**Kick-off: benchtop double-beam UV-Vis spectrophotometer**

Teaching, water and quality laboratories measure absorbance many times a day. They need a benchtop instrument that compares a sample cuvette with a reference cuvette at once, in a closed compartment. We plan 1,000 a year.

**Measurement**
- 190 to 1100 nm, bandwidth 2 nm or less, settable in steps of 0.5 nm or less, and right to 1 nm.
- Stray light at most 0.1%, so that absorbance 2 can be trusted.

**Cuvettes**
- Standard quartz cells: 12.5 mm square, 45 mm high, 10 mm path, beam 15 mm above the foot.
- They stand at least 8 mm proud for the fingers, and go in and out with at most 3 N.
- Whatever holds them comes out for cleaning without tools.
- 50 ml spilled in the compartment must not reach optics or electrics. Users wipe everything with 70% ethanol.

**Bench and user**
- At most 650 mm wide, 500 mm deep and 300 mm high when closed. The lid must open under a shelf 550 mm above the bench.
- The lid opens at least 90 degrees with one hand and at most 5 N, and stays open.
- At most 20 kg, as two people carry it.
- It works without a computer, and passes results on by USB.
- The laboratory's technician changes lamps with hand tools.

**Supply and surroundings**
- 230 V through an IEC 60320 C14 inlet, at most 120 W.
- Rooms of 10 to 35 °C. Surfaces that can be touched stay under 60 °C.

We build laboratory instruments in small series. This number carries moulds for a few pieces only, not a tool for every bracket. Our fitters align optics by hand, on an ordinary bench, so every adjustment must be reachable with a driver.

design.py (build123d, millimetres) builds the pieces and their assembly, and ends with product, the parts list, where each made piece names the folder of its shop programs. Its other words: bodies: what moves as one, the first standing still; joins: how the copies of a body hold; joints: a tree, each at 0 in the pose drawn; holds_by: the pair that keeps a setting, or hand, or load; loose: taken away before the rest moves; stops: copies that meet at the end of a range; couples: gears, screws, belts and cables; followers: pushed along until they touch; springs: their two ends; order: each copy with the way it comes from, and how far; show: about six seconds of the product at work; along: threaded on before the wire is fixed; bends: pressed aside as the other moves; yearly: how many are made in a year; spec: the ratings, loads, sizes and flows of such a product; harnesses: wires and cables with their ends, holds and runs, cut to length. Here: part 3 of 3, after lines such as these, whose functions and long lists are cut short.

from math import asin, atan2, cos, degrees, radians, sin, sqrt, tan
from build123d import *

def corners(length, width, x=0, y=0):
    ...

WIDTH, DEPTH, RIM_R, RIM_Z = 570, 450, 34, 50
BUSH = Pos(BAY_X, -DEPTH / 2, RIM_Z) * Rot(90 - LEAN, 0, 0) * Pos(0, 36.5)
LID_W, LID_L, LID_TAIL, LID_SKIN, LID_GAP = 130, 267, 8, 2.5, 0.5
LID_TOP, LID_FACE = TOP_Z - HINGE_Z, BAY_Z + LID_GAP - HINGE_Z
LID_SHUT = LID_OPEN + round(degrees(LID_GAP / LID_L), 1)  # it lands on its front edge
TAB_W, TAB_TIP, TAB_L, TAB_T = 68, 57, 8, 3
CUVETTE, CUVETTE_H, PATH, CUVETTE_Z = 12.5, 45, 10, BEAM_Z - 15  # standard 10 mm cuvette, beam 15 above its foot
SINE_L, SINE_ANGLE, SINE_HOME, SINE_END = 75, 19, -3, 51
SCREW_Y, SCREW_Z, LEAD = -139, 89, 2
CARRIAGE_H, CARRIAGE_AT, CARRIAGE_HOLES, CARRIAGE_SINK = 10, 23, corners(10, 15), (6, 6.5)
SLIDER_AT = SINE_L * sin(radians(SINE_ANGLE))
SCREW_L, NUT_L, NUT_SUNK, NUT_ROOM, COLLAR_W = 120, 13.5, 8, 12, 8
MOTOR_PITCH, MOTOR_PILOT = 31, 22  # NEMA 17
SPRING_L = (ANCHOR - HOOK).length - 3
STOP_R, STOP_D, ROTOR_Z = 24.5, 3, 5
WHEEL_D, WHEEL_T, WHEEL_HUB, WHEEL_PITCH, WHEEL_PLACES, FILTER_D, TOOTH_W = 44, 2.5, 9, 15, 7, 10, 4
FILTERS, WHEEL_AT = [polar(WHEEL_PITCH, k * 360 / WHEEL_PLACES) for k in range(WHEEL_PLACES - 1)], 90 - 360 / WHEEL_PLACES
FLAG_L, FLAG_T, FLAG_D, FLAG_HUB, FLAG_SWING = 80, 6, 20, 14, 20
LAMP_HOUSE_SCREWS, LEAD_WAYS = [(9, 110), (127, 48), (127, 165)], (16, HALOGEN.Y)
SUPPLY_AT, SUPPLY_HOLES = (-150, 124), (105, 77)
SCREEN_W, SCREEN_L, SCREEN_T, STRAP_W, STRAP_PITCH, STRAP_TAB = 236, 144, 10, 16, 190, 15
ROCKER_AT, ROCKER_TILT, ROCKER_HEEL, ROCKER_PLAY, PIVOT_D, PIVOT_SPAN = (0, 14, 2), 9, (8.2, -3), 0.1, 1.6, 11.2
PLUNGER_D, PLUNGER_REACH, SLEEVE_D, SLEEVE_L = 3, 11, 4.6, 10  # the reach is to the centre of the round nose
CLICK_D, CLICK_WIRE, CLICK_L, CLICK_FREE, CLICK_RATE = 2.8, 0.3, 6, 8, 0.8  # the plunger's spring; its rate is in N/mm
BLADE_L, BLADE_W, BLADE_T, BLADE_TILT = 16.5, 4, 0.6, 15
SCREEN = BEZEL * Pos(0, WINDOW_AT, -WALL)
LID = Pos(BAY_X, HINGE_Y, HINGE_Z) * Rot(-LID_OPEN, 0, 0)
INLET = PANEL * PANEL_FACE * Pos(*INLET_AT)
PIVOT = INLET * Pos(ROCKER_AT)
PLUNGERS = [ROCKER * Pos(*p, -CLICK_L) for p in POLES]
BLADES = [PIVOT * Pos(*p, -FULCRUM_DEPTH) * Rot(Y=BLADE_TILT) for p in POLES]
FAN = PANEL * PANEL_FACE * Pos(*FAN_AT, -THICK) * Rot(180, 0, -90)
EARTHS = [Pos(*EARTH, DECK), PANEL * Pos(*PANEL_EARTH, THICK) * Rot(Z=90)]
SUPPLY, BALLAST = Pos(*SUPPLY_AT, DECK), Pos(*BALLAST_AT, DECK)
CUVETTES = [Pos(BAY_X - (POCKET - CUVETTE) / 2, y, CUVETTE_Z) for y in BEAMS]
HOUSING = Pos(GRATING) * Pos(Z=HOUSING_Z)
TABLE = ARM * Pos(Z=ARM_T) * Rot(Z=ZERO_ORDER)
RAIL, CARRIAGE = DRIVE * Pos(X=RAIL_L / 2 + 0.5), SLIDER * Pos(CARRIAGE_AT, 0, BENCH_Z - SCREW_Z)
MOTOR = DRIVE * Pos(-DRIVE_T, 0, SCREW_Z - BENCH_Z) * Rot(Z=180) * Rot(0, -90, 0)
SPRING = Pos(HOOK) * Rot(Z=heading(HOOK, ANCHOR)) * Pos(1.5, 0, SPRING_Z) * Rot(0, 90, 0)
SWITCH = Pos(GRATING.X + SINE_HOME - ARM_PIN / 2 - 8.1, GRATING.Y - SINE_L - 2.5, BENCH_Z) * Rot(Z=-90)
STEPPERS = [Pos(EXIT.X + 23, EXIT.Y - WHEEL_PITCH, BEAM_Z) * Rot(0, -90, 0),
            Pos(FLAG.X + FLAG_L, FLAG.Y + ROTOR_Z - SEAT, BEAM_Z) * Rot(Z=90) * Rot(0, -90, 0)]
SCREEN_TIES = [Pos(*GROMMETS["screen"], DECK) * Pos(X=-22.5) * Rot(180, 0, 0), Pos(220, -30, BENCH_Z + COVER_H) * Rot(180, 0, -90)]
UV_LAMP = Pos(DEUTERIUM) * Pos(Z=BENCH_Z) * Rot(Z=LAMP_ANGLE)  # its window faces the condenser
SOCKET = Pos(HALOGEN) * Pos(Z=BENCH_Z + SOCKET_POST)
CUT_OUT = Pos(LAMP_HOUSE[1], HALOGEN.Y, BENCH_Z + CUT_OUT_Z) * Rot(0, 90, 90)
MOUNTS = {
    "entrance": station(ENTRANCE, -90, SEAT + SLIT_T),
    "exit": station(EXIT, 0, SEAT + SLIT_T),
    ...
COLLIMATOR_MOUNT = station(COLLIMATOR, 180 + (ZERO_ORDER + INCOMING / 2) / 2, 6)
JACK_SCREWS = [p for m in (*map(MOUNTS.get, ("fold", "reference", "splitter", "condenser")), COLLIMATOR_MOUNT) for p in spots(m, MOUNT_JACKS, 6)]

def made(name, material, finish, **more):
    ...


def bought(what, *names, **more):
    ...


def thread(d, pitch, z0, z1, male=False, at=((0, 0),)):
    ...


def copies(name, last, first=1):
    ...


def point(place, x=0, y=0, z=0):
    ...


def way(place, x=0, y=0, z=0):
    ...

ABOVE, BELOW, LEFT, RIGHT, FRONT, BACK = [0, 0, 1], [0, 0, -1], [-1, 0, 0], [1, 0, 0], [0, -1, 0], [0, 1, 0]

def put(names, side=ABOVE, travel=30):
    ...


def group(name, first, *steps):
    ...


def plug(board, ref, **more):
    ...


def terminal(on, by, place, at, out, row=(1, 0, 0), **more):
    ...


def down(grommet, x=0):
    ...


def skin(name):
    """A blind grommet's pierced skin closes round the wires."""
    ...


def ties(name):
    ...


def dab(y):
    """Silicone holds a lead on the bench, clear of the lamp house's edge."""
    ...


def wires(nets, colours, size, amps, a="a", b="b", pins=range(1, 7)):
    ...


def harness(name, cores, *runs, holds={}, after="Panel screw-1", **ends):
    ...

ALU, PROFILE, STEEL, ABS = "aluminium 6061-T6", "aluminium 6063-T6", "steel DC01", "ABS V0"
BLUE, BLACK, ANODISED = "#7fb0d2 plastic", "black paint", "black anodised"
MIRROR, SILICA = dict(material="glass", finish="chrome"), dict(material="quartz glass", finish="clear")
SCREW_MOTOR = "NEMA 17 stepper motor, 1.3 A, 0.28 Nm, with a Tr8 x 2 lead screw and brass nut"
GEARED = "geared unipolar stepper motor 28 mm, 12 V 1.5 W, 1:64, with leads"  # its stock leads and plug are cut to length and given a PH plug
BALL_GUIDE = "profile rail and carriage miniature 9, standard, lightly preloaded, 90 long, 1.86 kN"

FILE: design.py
MICROSWITCH = "microswitch with pin plunger and solder lugs, 20 mm, 5 A"
THERMOSTAT = "bimetal disc thermostat, 100 C, opens when hot, 10 A"
RUBBER_FOOT = "rubber foot 20 x 10, screw hole M4, 9 kg"
IEC = f"IEC appliance inlet with switch and fuse, C14, 10 A, prewired, snap-in, 2 mm; rocker 3 N, on springs of {CLICK_RATE} N/mm, free length {CLICK_FREE} mm"
AXIAL_FAN = "axial fan 60 x 60 x 15, 12 V, 28 m3/h"
TRAVEL = [SINE_HOME - SLIDER_AT, SINE_END - SLIDER_AT]
TURNS = [s * 360 / LEAD for s in TRAVEL]
WHEEL_SWING = [s * (180 - degrees(asin((TOOTH_W + STOP_D) / 2 / STOP_R))) - WHEEL_AT for s in (-1, 1)]
STEPPER_LEADS = [terminal(f"Geared stepper-{k}", "lead", at, (0, -25, -15), FRONT, pitch=2) for k, at in enumerate(STEPPERS, 1)]
PHASES = "red orange yellow pink blue"
OPTICS = ["Slit-1", "Slit-2", "Folding mirror-1", "Folding mirror-2", "Beam splitter-1", "Condenser mirror-1", "Collimating mirror-1"]
SEATS = list(zip(OPTICS, copies("Optic mount", len(MOUNTS)) + ["Collimator mount-1"], [*MOUNTS.values(), COLLIMATOR_MOUNT]))

product = {
    "name": "Double-beam UV-Vis spectrophotometer",
    "yearly": 1000,
    "pieces": {
        **made("Shell", ABS, "#eeeeee plastic"), **made("Base", ABS, BLUE), **made("Lid", ABS, BLUE), **made("Lid panel", ABS, BLUE),
        **made("Bush", "rubber EPDM", "black rubber"), **made("Optics cover", "PBT-GF30", "black plastic"), **made("Filter wheel", "PBT-GF30", "black plastic"),
        **made("Chassis", STEEL, BLACK), **made("Rear panel", STEEL, "zinc steel"), **made("Screen strap", STEEL, "zinc steel"),
        **made("Chamber", STEEL, BLACK), **made("Chamber end", STEEL, BLACK), **made("Signal shield", STEEL, BLACK),
        **made("Lamp house", STEEL, BLACK), **made("Stepper stand", STEEL, BLACK), **made("Slit", "stainless steel 304", "stainless steel"),
        **made("Drain tube", "mild steel S235", BLACK), **made("Chamber gasket", "foam", "black foam"), **made("Light seal", "foam", "black foam"),
        **made("Leaf spring", "stainless spring steel 301", "stainless steel", flexible=True), **made("Return spring", "stainless steel 304", "stainless steel"),
        **made("Optical bench", ALU, ANODISED), **made("Holder plate", ALU, ANODISED), **made("Cuvette holder", ALU, ANODISED),
        **made("Sine arm", ALU, ANODISED), **made("Mirror arm", ALU, ANODISED), **made("Slider", ALU, ANODISED), **made("Holder pedestal", ALU, ANODISED),
        **made("Optic mount", PROFILE, ANODISED), **made("Collimator mount", PROFILE, ANODISED),
        **made("Grating holder", PROFILE, ANODISED), **made("Drive bracket", PROFILE, ANODISED),
        **made("Lens cell", ALU, ANODISED), **made("Detector tube", ALU, ANODISED), **made("Bearing housing", ALU, ANODISED),
        **made("Bearing spacer", ALU, "aluminium"), **made("Grating spindle", "stainless steel 303", "stainless steel"),
        **made("Hinge rod", "stainless steel 303", "stainless steel"),
        **made("Main board", "FR4", "green plastic"), **made("Power board", "FR4", "green plastic"), **made("Signal board", "FR4", "green plastic"),
        **bought("ISO7045 M2x5", "Leaf screw", finish="stainless steel"),
        **bought("ISO7045 M2x5", "Port screw", finish="blackened steel"),
        **bought("ISO7045 M2x10", "Switch screw"), **bought("ISO7045 M3x4", "Chamber screw"),
        **bought("ISO7045 M3x5", "Shield screw", "Stepper screw", "Board screw", "Supply screw", "Ballast screw", "Panel screw"),
        **bought("ISO7045 M3x8", "Stand screw", "Lamp screw", "Cover screw"),
        **bought("ISO7045 M3x10", "Mount screw", "Housing screw", "Bracket screw", "Motor screw", "Nut screw"),
        **bought("ISO7045 M3x12", "Bench screw"), **bought("ISO7045 M4x8", "Shell screw"), **bought("ISO7045 M4x25", "Fan screw"), **bought("ISO4762 M4x50", "Foot screw"),
        **bought("TAPPING 2.9x9.5", "Strap screw"), **bought("ISO10642 M3x35", "Holder screw"), **bought("ISO4026 M3x6", "Set screw", "Jack screw"),
        **bought("ISO4762 M3x8", "Rail screw"), **bought("ISO4762 M3x25", "Carriage screw"), **bought("TAPPING 2.9x6.5", "Cut-out screw"),
        **bought("ISO2338 3x12", "Stop pin"), **bought("ISO2338 5x24", "Sine pin"), **bought("ISO4026 M4x5", "Collar screw"), **bought("DIN6799 5", "Hinge clip"),
        **bought("CLINCH M4", "Clinch nut"), **bought("ISO10511 M4", "Fan nut"), **bought("DIN466 M4", "Thumb nut", finish="stainless steel"), **bought("ISO7089 M3", "Stepper washer"),
        **bought("STANDOFF M3x10", "Standoff"), **bought("STUD M4x12", "Earth stud"), **bought("STUD M4x12", "Plate stud", finish="stainless steel"),
        **bought("ISO4032 M4", "Earth nut"), **bought("BEARING 608", "Bearing outer ring", "Bearing inner ring"),
        **bought("crimp ring terminal M4, 2.5 mm2", "Earth tag", material="copper", finish="tin"),
        **bought("toothed lock washer DIN 6798 A 4.3", "Toothed washer", material="spring steel", finish="zinc steel"),
        **bought("toothed lock washer DIN 6798 A 3.2", "Chamber washer", "House washer", material="spring steel", finish="zinc steel"),
        **bought("shaft circlip DIN 471 8 x 0.8, groove 7.6 x 0.9", "Spindle clip", material="spring steel", finish="blackened steel", flexible=True),
        **bought("shaft collar DIN 705 A 8", "Stop collar", material="steel", finish="zinc steel", threads=thread(4, 0.7, 8, 4)),
        **bought("grooved pin with neck DIN 1469 3 x 12", "Arm post", material="steel", finish="steel"),
        **bought("grooved pin with neck DIN 1469 3 x 25", "Anchor post", material="steel", finish="steel"),
        **bought(BALL_GUIDE, "Guide rail", material="bearing steel", finish="ground steel", grams=34),
        **bought(BALL_GUIDE, "Guide carriage", material="bearing steel", finish="ground steel", grams=16, threads=thread(3, 0.5, CARRIAGE_H, CARRIAGE_H - 3, at=CARRIAGE_HOLES)),
        **bought("self-clinching pilot pin 3 x 10, flush head", "Plate dowel", material="stainless steel 303", finish="stainless steel"),
        **bought(THERMOSTAT, "Thermal cut-out", material="phenolic", finish="black plastic", grams=2.4),
        **bought(THERMOSTAT, "Cut-out cap", material="aluminium", finish="aluminium", grams=0.8),
        **bought(THERMOSTAT, "Cut-out bracket", material="zinc steel", finish="zinc steel", grams=1.5),
        **bought(THERMOSTAT, "Cut-out tabs", material="tinned brass", finish="tin", grams=1.4),
        **bought("rubber grommet, blind, for a 20 mm hole, 20 x 15, 3 mm panel", "Blind grommet", material="rubber", finish="black rubber", flexible=True),
        **bought("brass hexagon pillar M3 x 15 with a 6 mm stud", "Socket post", material="brass", finish="brass", threads=thread(3, 0.5, 0, -6, True) + thread(3, 0.5, 15, 9)),
        **bought(RUBBER_FOOT, "Foot", material="rubber", finish="black rubber"), **bought(RUBBER_FOOT, "Foot washer", material="steel", finish="zinc steel"),
        **bought("nylon snap bushing for a 20 mm hole in a 3 mm panel", "Grommet", material="pa6", finish="black plastic", flexible=True),
        **bought("self-adhesive cable tie mount 19 x 19", "Tie mount", material="pa6", finish="white plastic"),
        **bought("quartz cuvette 12.5 x 12.5 x 45, 10 mm path", "Cuvette", **SILICA, prop=True),
        **bought("PTFE lid for a 10 mm cuvette", "Cuvette cap", material="PTFE", finish="white plastic", prop=True),
        **bought("fused silica lens 15 mm, plano-convex, f 50 mm", "Port lens", **SILICA),
        **bought("fused silica lens 15 mm, plano-convex, f 25 mm", "Detector lens", **SILICA),
        **bought("fused silica beam splitter plate 25 x 2, 50:50", "Beam splitter", **SILICA),
        **bought("coloured filter glass 10 x 2, order-sorting set", "Order filter", material="glass", finish="amber glass"),
        **bought("flat mirror 25 x 3, UV aluminium", "Folding mirror", **MIRROR),
        **bought("flat mirror 20 x 2, UV aluminium", "Switching mirror", **MIRROR),
        **bought("concave mirror 25 mm, f 60 mm, UV aluminium", "Condenser mirror", **MIRROR),
        **bought("concave mirror 40 mm, f 200 mm, UV aluminium", "Collimating mirror", **MIRROR),
        **bought("holographic grating 30 x 30 x 6, 1200 lines/mm", "Grating", **MIRROR),
        **bought("deuterium lamp 30 W on its pre-aligned base, with leads", "Deuterium lamp", **SILICA, grams=60),
        **bought("halogen lamp G4 12 V 20 W", "Halogen lamp", **SILICA, grams=2),
        **bought("ceramic lamp socket G4 with leads", "Lamp socket", material="steatite", finish="white ceramic", grams=8),
        **bought("deuterium lamp power supply module, 12 V in, 300 mA out, with heater and igniter", "Lamp ballast", material="aluminium", finish="aluminium", grams=220),
        **bought("touch screen display module 10.1 inch, 1024 x 600, serial, 12 V 6 W", "Touch screen", material="glass", finish="#cfe6ea plastic", grams=520),
        **bought("enclosed power supply 12 V 100 W, 8.5 A, 129 x 97 x 30", "Mains supply", material="aluminium", finish="aluminium", grams=340, threads=thread(3, 0.5, 0, 3, at=corners(*SUPPLY_HOLES))),
        **bought(SCREW_MOTOR, "Wavelength motor", material="laminated steel", finish=BLACK, grams=214, threads=thread(3, 0.5, 0, -4.5, at=corners(MOTOR_PITCH, MOTOR_PITCH))),
        **bought(SCREW_MOTOR, "Lead screw", material="stainless steel 304", finish="rolled steel", grams=35, threads=thread(8, LEAD, 3, SCREW_L, True)),
        **bought(SCREW_MOTOR, "Lead nut", material="brass", finish="brass", grams=14, threads=thread(8, LEAD, -1.5, NUT_L)),
        **bought(GEARED, "Geared stepper", material="zinc steel", finish="zinc steel", grams=40),
        **bought(GEARED, "Stepper shaft", material="steel", finish="steel", grams=2),
        **bought(MICROSWITCH, "Home switch", material="pbt", finish="black plastic", grams=1.6),
        **bought(MICROSWITCH, "Switch plunger", material="pbt", finish="red plastic"),
        **bought(IEC, "Mains inlet", material="pa6", finish="black plastic", grams=27),
        **bought(IEC, "Rocker", material="pc", finish="red plastic", grams=1.5),
        **bought(IEC, "Rocker spring", material="spring steel", finish="steel", grams=0.04),
        **bought(IEC, "Rocker plunger", material="pa66", finish="white plastic"),
        **bought(IEC, "Contact blade", material="brass", finish="silver"),
        **bought(AXIAL_FAN, "Fan frame", material="pbt, glass-filled", finish="black plastic", grams=24),
        **bought(AXIAL_FAN, "Fan rotor", material="pbt, glass-filled", finish="dark grey plastic", grams=17),
    },
    "bodies": {
        "frame": ["Chassis-1"],
        "lid": ["Lid-1", "Lid panel-1"],
        "sample": ["Cuvette-1"], "sample cap": ["Cuvette cap-1"], "reference": ["Cuvette-2"], "reference cap": ["Cuvette cap-2"],
        "lead screw": ["Lead screw-1", "Stop collar-1", "Collar screw-1"],
        "slider": ["Slider-1", "Guide carriage-1", "Lead nut-1", *copies("Nut screw", 2), *copies("Carriage screw", 4)],
        "grating": ["Grating spindle-1", "Spindle clip-1", "Sine arm-1", "Sine pin-1", "Arm post-1", "Grating holder-1", "Grating-1", *copies("Set screw", 2), *copies("Bearing inner ring", 2)],
        "plunger": ["Switch plunger-1"],
        "filter wheel": ["Stepper shaft-1", "Filter wheel-1", *copies("Order filter", 5)],
        "mirror arm": ["Stepper shaft-2", "Mirror arm-1", "Switching mirror-1", "Set screw-3"],
        "rocker": ["Rocker-1", *copies("Rocker spring", 2)], "fan": ["Fan rotor-1"],
        **{f"{name.lower()} {k}": [f"{name}-{k}"] for name in ("Rocker plunger", "Contact blade") for k in (1, 2)},
    },
    "joins": [
        ["Lid panel-1", "Lid-1", "glue"], ["Bush-1", "Shell-1", "snap"],
        ["Touch screen-1", "Shell-1", "glue"],  # an elastic tape whose thickness isn't drawn; the straps carry the screen
        ["Chamber gasket-1", "Shell-1", "glue"],
        *[[c, seat, "glue"] for c, seat in zip(copies("Light seal", 6), copies("Slit", 2) + copies("Lens cell", 2) + copies("Detector tube", 2))],
        *[[c, "Chassis-1", "press"] for c in copies("Standoff", 8) + copies("Clinch nut", 4) + ["Earth stud-1"]],  # self-clinching
        *[[c, "Signal shield-1", "press"] for c in copies("Standoff", 12, 9)], ["Earth stud-2", "Rear panel-1", "press"],  # self-clinching
        *[[c, "Chamber-1", "press"] for c in copies("Plate dowel", 2) + ["Plate stud-1"]],  # self-clinching
        *[[c, "Chassis-1", "snap"] for c in copies("Grommet", 3) + copies("Blind grommet", 3)],
        *[[c, "Chassis-1", "glue"] for c in copies("Tie mount", 9)], ["Tie mount-10", "Optics cover-1", "glue"],
        *[[c, "Chamber-1", "weld"] for c in copies("Chamber end", 2) + ["Drain tube-1"]],  # unbroken TIG seams
        *[[f"{lens}-{k}", f"{cell}-{k}", "glue"] for lens, cell in (("Port lens", "Lens cell"), ("Detector lens", "Detector tube")) for k in (1, 2)],  # unbroken rings, tight to a spill
        *[[c, "Chamber-1", "glue"] for c in copies("Lens cell", 2) + copies("Detector tube", 2)],  # low-vapour silicone under the whole flange and on the port screws keeps a spill in
        *[[optic, seat, "glue"] for optic, seat, _ in SEATS],  # heat-cured optical epoxy
        *[[c, "Filter wheel-1", "glue"] for c in copies("Order filter", 5)],
        *[[c, "Bearing housing-1", "glue"] for c in copies("Bearing outer ring", 2)],
        *[[c, "Grating spindle-1", "glue"] for c in copies("Bearing inner ring", 2)],
        *[[f"Stop pin-{k}", f"Stepper stand-{k}", "press"] for k in (1, 2)],
        ["Grating-1", "Grating holder-1", "glue"], ["Switching mirror-1", "Mirror arm-1", "glue"],
        ["Sine pin-1", "Sine arm-1", "press"], ["Arm post-1", "Sine arm-1", "press"], ["Anchor post-1", "Optical bench-1", "press"],
        ["Filter wheel-1", "Stepper shaft-1", "glue"], ["Mains inlet-1", "Rear panel-1", "snap"],
        ["Halogen lamp-1", "Lamp socket-1", "press"],  # spring contacts grip the pins, and a hand pulls the lamp out
    ],

    "joints": [  # the mirror mounts and the stop collar are set once at the works and have no joints
        {"name": "lid", "type": "hinge", "on": "frame", "moves": "lid", "at": point(LID), "axis": RIGHT, "range": [0, LID_SHUT], "holds_by": "hand"},
        *[{"name": name, "type": "slide", "on": "frame", "moves": name, "at": point(at), "axis": ABOVE, "range": [0, 400], "loose": True, "holds_by": [f"Leaf spring-{k}", f"Cuvette-{k}"]}
          for k, name, at in zip((1, 2), ("sample", "reference"), CUVETTES)],
        *[{"name": f"{name} cap", "type": "slide", "on": name, "moves": f"{name} cap", "at": point(at, z=CUVETTE_H), "axis": ABOVE, "range": [0, 10], "loose": True}
          for name, at in zip(("sample", "reference"), CUVETTES)],
        {"name": "wavelength", "type": "hinge", "on": "frame", "moves": "lead screw", "at": point(MOTOR), "axis": LEFT, "range": TURNS},
        {"name": "slider", "type": "slide", "on": "frame", "moves": "slider", "at": point(CARRIAGE, z=CARRIAGE_H), "axis": RIGHT, "range": TRAVEL},
        {"name": "grating", "type": "hinge", "on": "frame", "moves": "grating", "at": point(HOUSING), "axis": ABOVE,
         "range": [degrees(asin(s / SINE_L)) - SINE_ANGLE for s in (SINE_HOME, SINE_END)]},
        {"name": "home", "type": "slide", "on": "frame", "moves": "plunger", "at": point(SWITCH, -2.5, 8.9, 3.2), "axis": LEFT, "range": [0, 1]},
        {"name": "filter", "type": "hinge", "on": "frame", "moves": "filter wheel", "at": point(STEPPERS[0]), "axis": LEFT, "range": WHEEL_SWING, "holds_by": ["Geared stepper-1", "Stepper shaft-1"]},
        {"name": "lamp change", "type": "hinge", "on": "frame", "moves": "mirror arm", "at": point(STEPPERS[1]), "axis": BACK, "range": [0, FLAG_SWING], "holds_by": ["Geared stepper-2", "Stepper shaft-2"]},
        {"name": "rocker", "type": "hinge", "on": "frame", "moves": "rocker", "at": point(PIVOT), "axis": way(PIVOT, y=1), "range": [0, 2 * ROCKER_TILT], "holds_by": ["Rocker plunger-1", "Contact blade-1"]},
        *[{"name": f"click {k}", "type": "slide", "on": "rocker", "moves": f"rocker plunger {k}", "at": point(at), "axis": way(at, z=1), "range": [0, PLUNGER_REACH - SLEEVE_L]}
          for k, at in enumerate(PLUNGERS, 1)],
        *[{"name": f"pole {k}", "type": "hinge", "on": "frame", "moves": f"contact blade {k}", "at": point(at), "axis": way(at, y=-1), "range": [0, 2 * BLADE_TILT]}
          for k, at in enumerate(BLADES, 1)],
        {"name": "fan", "type": "hinge", "on": "frame", "moves": "fan", "at": point(FAN), "axis": way(FAN, z=1)},
    ],
    "stops": [
        *[{"joint": "lid", "at": a, "between": ["Lid panel-1" if a == 0 else "Lid-1", "Shell-1"]} for a in (0, LID_SHUT)],
        {"joint": "slider", "at": TRAVEL[0], "between": ["Lead nut-1", "Stop collar-1"]},
        {"joint": "slider", "at": TRAVEL[1], "between": ["Slider-1", "Drive bracket-1"]},
        *[{"joint": "filter", "at": a, "between": ["Filter wheel-1", "Stop pin-1"]} for a in WHEEL_SWING],
        *[{"joint": "lamp change", "at": a, "between": ["Mirror arm-1", "Stop pin-2"]} for a in (0, FLAG_SWING)],
        *[{"joint": "rocker", "at": a, "between": ["Rocker-1", "Mains inlet-1"]} for a in (0, 2 * ROCKER_TILT)],
        *[{"joint": f"pole {k}", "at": a, "between": [f"Contact blade-{k}", "Mains inlet-1"]} for k in (1, 2) for a in (0, 2 * BLADE_TILT)],
    ],
    "couples": [{"follows": "slider", "drive": "wavelength", "ratio": LEAD / 360, "between": ["Lead nut-1", "Lead screw-1"]}],
    "followers": [
        {"joint": "grating", "between": ["Sine pin-1", "Slider-1"], "toward": 1}, {"joint": "home", "between": ["Switch plunger-1", "Sine pin-1"], "toward": -1},
        *[{"joint": f"click {k}", "between": [f"Rocker plunger-{k}", f"Contact blade-{k}"], "toward": -1} for k in (1, 2)],
        *[{"joint": f"pole {k}", "between": [f"Contact blade-{k}", f"Rocker plunger-{k}"], "toward": 1} for k in (1, 2)],
    ],
    "bends": [[f"Leaf spring-{k}", f"Cuvette-{k}"] for k in (1, 2)],
    "springs": [
        {"copy": "Return spring-1", "from": ["grating", point(SPRING)], "to": ["frame", point(SPRING, z=SPRING_L)]},
        *[{"copy": f"Rocker spring-{k}", "from": [f"rocker plunger {k}", point(at)], "to": ["rocker", point(at, z=CLICK_L)]} for k, at in enumerate(PLUNGERS, 1)],
    ],
    "order": [
        {"put": ["Chassis-1"]},
        put(copies("Standoff", 4) + copies("Clinch nut", 4) + copies("Grommet", 3) + copies("Blind grommet", 3)),
        put(copies("Standoff", 8, 5) + copies("Tie mount", 8) + ["Earth stud-1"], BELOW),
        put("Optical bench-1"),
        put(copies("Bench screw", 5) + ["Anchor post-1"]),
        # Grating spindle and sine drive; their screws and the optics' get thread locker, which no join names
        group("spindle", "Bearing housing-1", put(["Bearing outer ring-1", "Bearing inner ring-1"]), put("Bearing spacer-1"),
              put(["Bearing outer ring-2", "Bearing inner ring-2"]), put("Grating spindle-1", travel=40), put("Spindle clip-1", BELOW)),
        put("@spindle", travel=50), put(copies("Housing screw", 3)),
        put(["Guide rail-1", "Guide carriage-1"]), put(copies("Rail screw", 4)),
        put(["Home switch-1", "Switch plunger-1"]), put(copies("Switch screw", 2)),
        group("arm", "Sine arm-1", put(["Sine pin-1", "Arm post-1"])), put("@arm"), put("Set screw-1", way(TABLE, x=1), 10),
        group("grating", "Grating holder-1", put("Grating-1", way(TABLE, x=1))), put("@grating"), put("Set screw-2", way(TABLE, x=1), 10),
        group("drive", "Slider-1", put("Lead nut-1", LEFT), put(copies("Nut screw", 2), LEFT),
              group("motor", "Drive bracket-1", put(["Wavelength motor-1", "Lead screw-1"], RIGHT, 130), put(copies("Motor screw", 4), LEFT)),
              put("@motor", RIGHT, 100), put("Stop collar-1", LEFT), put("Collar screw-1")),
        put("@drive", travel=60), put(copies("Carriage screw", 4) + copies("Bracket screw", 2)), put("Return spring-1"),
        # Optics
        *[step for k, (optic, seat, at) in enumerate(SEATS) for step in (
            group(f"optic {k}", seat, put(optic, way(at, x=1), 8), *[put(f"Light seal-{k + 1}", way(at, x=1), 8)] * ("Slit" in optic)),
            put(f"@optic {k}", travel=70), put(copies("Mount screw", 2 * k + 2, 2 * k + 1), travel=70))],
        put(copies("Jack screw", len(JACK_SCREWS)), travel=70),
        group("wheel", "Filter wheel-1", put(copies("Order filter", 5), LEFT)),
        group("mirror", "Mirror arm-1", put("Switching mirror-1", BACK)),
        *[group(f"{rotor} drive", f"Stepper stand-{k}", put(f"Stop pin-{k}", way(at, z=1)), put([f"Geared stepper-{k}", f"Stepper shaft-{k}"], way(at, z=-1)),
                *[put(copies(name, 2 * k, 2 * k - 1), way(at, z=-1)) for name in ("Stepper washer", "Stepper screw")], put(f"@{rotor}", way(at, z=1)))
          for k, rotor, at in zip((1, 2), ("wheel", "mirror"), STEPPERS)],
        put("@wheel drive", travel=70), put("@mirror drive", travel=70), put(copies("Stand screw", 4) + ["Set screw-3"]),
        put(["Deuterium lamp-1", *copies("Socket post", 2)]), put("Lamp socket-1"), put(copies("Lamp screw", 4)), put("Halogen lamp-1"),
        # Sample chamber
        group("chamber", "Chamber-1", put("Chamber end-1", FRONT), put("Chamber end-2", BACK), put("Drain tube-1", BELOW),
              put(copies("Plate dowel", 2) + ["Plate stud-1"], BELOW), put(copies("Detector tube", 2), LEFT), put(copies("Lens cell", 2), RIGHT),
              put(copies("Detector lens", 2) + copies("Port screw", 4) + copies("Light seal", 4, 3), RIGHT),
              put(copies("Port lens", 2) + copies("Port screw", 8, 5) + copies("Light seal", 6, 5), LEFT)),
        put("@chamber", travel=120), put(copies("Chamber washer", 2), travel=120), put(copies("Chamber screw", 2), travel=120),
        group("holders", "Holder plate-1", put(copies("Holder pedestal", 2)), put(copies("Cuvette holder", 2)), put(copies("Holder screw", 4), BELOW, 40),
              put(copies("Leaf spring", 2)), put(copies("Leaf screw", 4))),
        put("@holders", travel=120), put("Thumb nut-1", travel=120),
        group("detector", "Signal shield-1", put(copies("Standoff", 12, 9), LEFT), put("Signal board-1", RIGHT, 50), put(copies("Board screw", 12, 9), RIGHT, 50)),
        # Electrics
        put(["Mains supply-1", "Lamp ballast-1", "Power board-1"]), put(copies("Ballast screw", 4) + copies("Board screw", 8, 5) + ["Tie mount-9"]),
        put("Main board-1", BELOW), put(copies("Supply screw", 4) + copies("Board screw", 4), BELOW),
        group("rear", "Rear panel-1", put("Earth stud-2", BELOW),
              put(["Mains inlet-1", "Rocker-1", *copies("Rocker spring", 2), *copies("Rocker plunger", 2), *copies("Contact blade", 2)], way(INLET, z=1), 40),
              put(["Fan frame-1", "Fan rotor-1"], way(FAN, z=1), 20), put(copies("Fan screw", 4), way(FAN, z=-1)), put(copies("Fan nut", 4), way(FAN, z=1))),
        put("@rear", BACK, 60), put(copies("Panel screw", 3), travel=10), *[put(copies(name, 2), travel=12) for name in ("Earth tag", "Toothed washer", "Earth nut")],
        put("@detector", LEFT, 60), put(copies("Shield screw", 2)),
        # Covers and housing
        {"put": ["Optics cover-1"], "path": [[2, -2, 0], [0, 0, 80]]},  # it is lowered beside the four light seals, then pushed onto them
        group("house", "Lamp house-1", put(["Thermal cut-out-1", "Cut-out cap-1", "Cut-out bracket-1", "Cut-out tabs-1"], RIGHT), put(copies("Cut-out screw", 2), RIGHT)),
        put("@house", travel=100), put(copies("House washer", 3) + ["Tie mount-10"]), put(copies("Cover screw", 8)),
        put("Base-1", BELOW, 50), put(copies("Foot", 4) + copies("Foot washer", 4), BELOW), put(copies("Foot screw", 4), BELOW, 60),
        group("top", "Shell-1", put("Chamber gasket-1", BELOW, 120), put("Bush-1", way(BUSH, z=1)),
              put("Touch screen-1", BELOW, 200), put(copies("Screen strap", 2), BELOW, 200), put(copies("Strap screw", 4), BELOW, 200),
              group("lid", "Lid-1", put("Lid panel-1", way(LID, z=1))), put("@lid"), put("Hinge rod-1", RIGHT, 150), put(copies("Hinge clip", 2), BELOW)),
        put("@top", travel=200), put(copies("Shell screw", 2), RIGHT), put(copies("Shell screw", 4, 3), LEFT),
        put(copies("Cuvette", 2), travel=120), put(copies("Cuvette cap", 2), travel=80),
    ],
    "harnesses": [
        harness("Mains", wires("L N", "brown blue", "0.75 mm2", 0.7), {"via": ["a", 75, "b"], "cover": "sleeve"},
                a=terminal("Mains inlet-1", "spade 4.8", INLET, (0, -15.5, -28), BELOW, LEFT, pitch=14),
                b=terminal("Mains supply-1", "fork M3.5", SUPPLY, (55, 11.75, 17), RIGHT, FRONT, pitch=9.5)),
        harness("Earth", [w for ends in ("ab", "bc", "cd") for w in wires("PE", "green-yellow", "1 mm2", 0, *ends)], ["a", 70, "b"], ["b", 85, "c"], ["c", 60, "d"],
                a=terminal("Mains inlet-1", "spade 4.8", INLET, (0, -11.5, -28), BELOW),
                b=terminal("Earth stud-2", "ring M4", EARTHS[1], (-14, 0, 2.2), LEFT, ABOVE, drawn="Earth tag-2"),
                c=terminal("Earth stud-1", "ring M4", EARTHS[0], (-14, 0, 2.2), LEFT, ABOVE, drawn="Earth tag-1"),
                d=terminal("Mains supply-1", "fork M3.5", SUPPLY, (55, -2.5, 17), RIGHT, ABOVE)),
        harness("12 V", wires("+12V GND", "red black", "AWG16", 6.5), ["b", 130, *down("supply"), "t1", 105, "t2", 165, *down("link", 3)[::-1], "a"], holds=ties("supply"),
                a=plug("Power", "J1"), b=terminal("Mains supply-1", "fork M3.5", SUPPLY, (55, -26.25, 17), RIGHT, BACK, pitch=9.5)),
        harness("Halogen lamp", wires("HALOGEN LAMP", "white white", "AWG22 PTFE", 1.7), ["b", 42, "g", 100, "a"], holds=dab(LEAD_WAYS[1]),
                a=plug("Power", "J2"), b=terminal("Lamp socket-1", "lead", SOCKET, (0, 0, 0), BELOW, BACK, pitch=4)),
        harness("Ballast", wires("BALLAST GND ENABLE", "red black yellow", "AWG20", 3.2), ["a", 105, "b"],
                a=plug("Power", "J3"), b=terminal("Lamp ballast-1", "JST VH 3", BALLAST, (0, 20, 32), ABOVE)),
        harness("Deuterium lamp", wires("HEATER CATHODE ANODE", "blue black red", "AWG20 PTFE 600 V", 2, pins=(1, 2, 4)), ["a", 28, "g", 75, "b"], holds=dab(LEAD_WAYS[0]),
                a=terminal("Deuterium lamp-1", "lead", UV_LAMP, (16, 0, 9), RIGHT, BACK, pitch=2.5),
                b=terminal("Lamp ballast-1", "JST VH 4", BALLAST, (-35, 0, 18), LEFT, BACK)),
        harness("Cut-out", wires("+12V CUTOUT", "red red", "AWG18 silicone", 4.9), ["a", 80, "b"], after="Cover screw-1",
                a=plug("Power", "J6", keyed="red housing"), b=terminal("Cut-out tabs-1", "spade 6.3", CUT_OUT, (0, 0, 16), ABOVE, pitch=12)),
        harness("Fan", wires("AUX GND", "red black", "AWG26", 0.15), ["b", 115, "a"],
                a=plug("Power", "J4"), b=terminal("Fan frame-1", "lead", FAN, (0, -30, 8), FRONT, pitch=1.5)),
        harness("Link", wires("AUX>+12V AUX>+12V GND GND VIS UV", "red red black black white violet", "AWG24", 0.8), ["a", 120, *down("screen", -3), "b"],
                a=plug("Power", "J5"), b=plug("Main", "J1")),
        harness("Wavelength motor", wires("MA1 MA2 MB1 MB2", "black green red blue", "AWG24", 1, pins=(1, 4, 3, 6)),
                ["b", 50, "s", 60, "t1", 150, "t2", 120, "a"], holds=skin("drive") | ties("drive"),
                a=plug("Main", "J3"), b=terminal("Wavelength motor-1", "JST PH 6", MOTOR, (0, -21.15, -28.5), FRONT, fitted_in_place=True)),
        harness("Monochromator", wires("+12V F4 F3 F2 F1", PHASES, "AWG26", 0.12) + wires("HOME GND", "white black", "AWG26", 0.01, "c", "d"),
                ["b", 65, "s", 60, "t1", 145, "t2", 105, "a"], ["d", 60, "s"], ["t2", 110, "c"], holds=skin("filter") | ties("filter"),
                a=plug("Main", "J5", keyed="tied in one loom with the home switch's plug", fitted_in_place=True), b=STEPPER_LEADS[0],
                c=plug("Main", "J4", fitted_in_place=True), d=terminal("Home switch-1", "solder", SWITCH, (0, -9.3, 3.2), FRONT, pitch=16)),
        harness("Mirror stepper", wires("+12V M4 M3 M2 M1", PHASES, "AWG26", 0.12), ["b", 160, *down("link", -3.5), "a"],
                a=plug("Main", "J6", keyed="red housing"), b=STEPPER_LEADS[1]),
        harness("Detectors", wires("+5V SDA GND SCL", "red white black yellow", "AWG26", 0.03),
                {"via": ["b", 55, "s", 115, "t1", 175, "t2", 130, "a"], "cover": "twisted"}, holds=skin("signal") | ties("signal"),
                a=plug("Main", "J7"), b=plug("Signal", "J1", fitted_in_place=True)),
        # The screen's lead lies in a loop on the optics cover, so that the shell can be lifted off and stood at the right
        harness("Screen", wires("+12V GND TX RX", "red black green white", "AWG24", 0.5),
                {"via": ["a", 130, *down("screen", 3.5)[::-1], "c9", 185, "c10", 510, [205, -165, 135], [90, -165, 135], [90, -125, 140], [175, -125, 165], "t", 70, "b"], "cover": "braid"},
                holds={**{f"c{k}": {"tie": f"Tie mount-{k}", "at": point(p, z=-6.8), "along": way(p, x=-1)} for k, p in enumerate(SCREEN_TIES, 9)},
                       "t": {"by": "tape", "on": "Screen strap-2", "at": point(SCREEN, STRAP_PITCH / 2, -22, -SCREEN_T - 4.5), "along": way(SCREEN, y=1)}}, after="Cover screw-1",
                a=plug("Main", "J2"), b=terminal("Touch screen-1", "JST PH 4", SCREEN, (60, 20, -SCREEN_T - 6), RIGHT, BACK)),
    ],
    "spec": {
        "size": [WIDTH, DEPTH, None], "grams": 16000, "volts": 230, "watts": 100,
        "mates": [["Cuvette holder-1", "cuvette holder"], ["Cuvette-1", "cuvette"]],
        "wetted": ["Cuvette-1", "Cuvette cap-1"], "meets": ["water", "ethanol"], "range_c": [10, 35],
        "work": [{"drive": "wavelength", "by": "motor", "out": "slider", "travel": SINE_END - SINE_HOME, "newtons": 3, "rated": 200}],
        "acts": [
            {"act": "switch on", "joint": "rocker", "from": 0, "to": 2 * ROCKER_TILT, "grip": "Rocker-1", "at": point(INLET, 7, 14, 6), "hold": "Shell-1",
             "by": [*copies("Rocker spring", 2), *[[f"Rocker plunger-{k}", f"Contact blade-{k}"] for k in (1, 2)]],
             "curve": [[0, 2.8], [6, 2.5], [9, 0.8], [12, -0.8], [17.8, -1.2], [18, 2.5]], "source": "worked"},
            {"act": "lift the lid", "joint": "lid", "from": LID_SHUT, "to": 0, "grip": "Lid-1", "at": point(LID, 0, -LID_L - 4, LID_FACE), "hold": "Shell-1",
             "by": ["its weight"], "curve": [[115, 1.4], [85, 1.2], [55, 0.7], [25, 0], [0, -0.5]], "source": "worked"},
            *[{"act": f"lay the {name}'s cap on", "joint": f"{name} cap", "from": 10, "to": 0, "grip": f"Cuvette cap-{k}", "at": point(at, z=CUVETTE_H + 1), "hold": f"Cuvette-{k}",
               "by": ["its weight"], "curve": [[10, -0.01], [0, -0.01]], "source": "worked"} for k, name, at in zip((1, 2), ("sample", "reference"), CUVETTES)],
            {"act": "put the cuvette in", "joint": "sample", "from": 100, "to": 0, "grip": "Cuvette-1", "at": point(CUVETTES[0], z=CUVETTE_H - 4), "hold": "Shell-1",
             "by": [["Leaf spring-1", "Cuvette-1"]], "curve": [[100, 0], [28, 0], [24, 1.8], [22, 1.4], [0, 1.4]], "source": "worked"},
            {"act": "lower the lid", "joint": "lid", "from": 0, "to": LID_SHUT, "grip": "Lid-1", "at": point(LID, 0, -LID_L - 4, LID_FACE + TAB_T), "hold": "Shell-1",
             "by": ["its weight"], "curve": [[0, 0.5], [25, 0], [55, -0.7], [85, -1.2], [115, -1.4]], "source": "worked"},
            {"act": "take the cuvette out", "joint": "sample", "from": 0, "to": 100, "grip": "Cuvette-1", "at": point(CUVETTES[0], z=CUVETTE_H - 4), "hold": "Shell-1",
             "by": [["Leaf spring-1", "Cuvette-1"]], "curve": [[0, 1.5], [23, 1.5], [26, 0.1], [100, 0.1]], "source": "worked"},
        ],
    },
    "show": [
        {"move": {"sample": 100}, "seconds": 0.8}, {"move": {"sample": 0}, "seconds": 0.8}, {"move": {"lid": LID_SHUT}, "seconds": 1.2},
        {"move": {"rocker": 2 * ROCKER_TILT}, "seconds": 0.2}, {"light": True, "seconds": 0.4},
        {"move": {"wavelength": -2300, "filter": 360 / WHEEL_PLACES, "lamp change": FLAG_SWING, "fan": 1440}, "seconds": 1.4, "steady": True},
        {"move": {"lid": 0}, "seconds": 1.2},
    ],
}
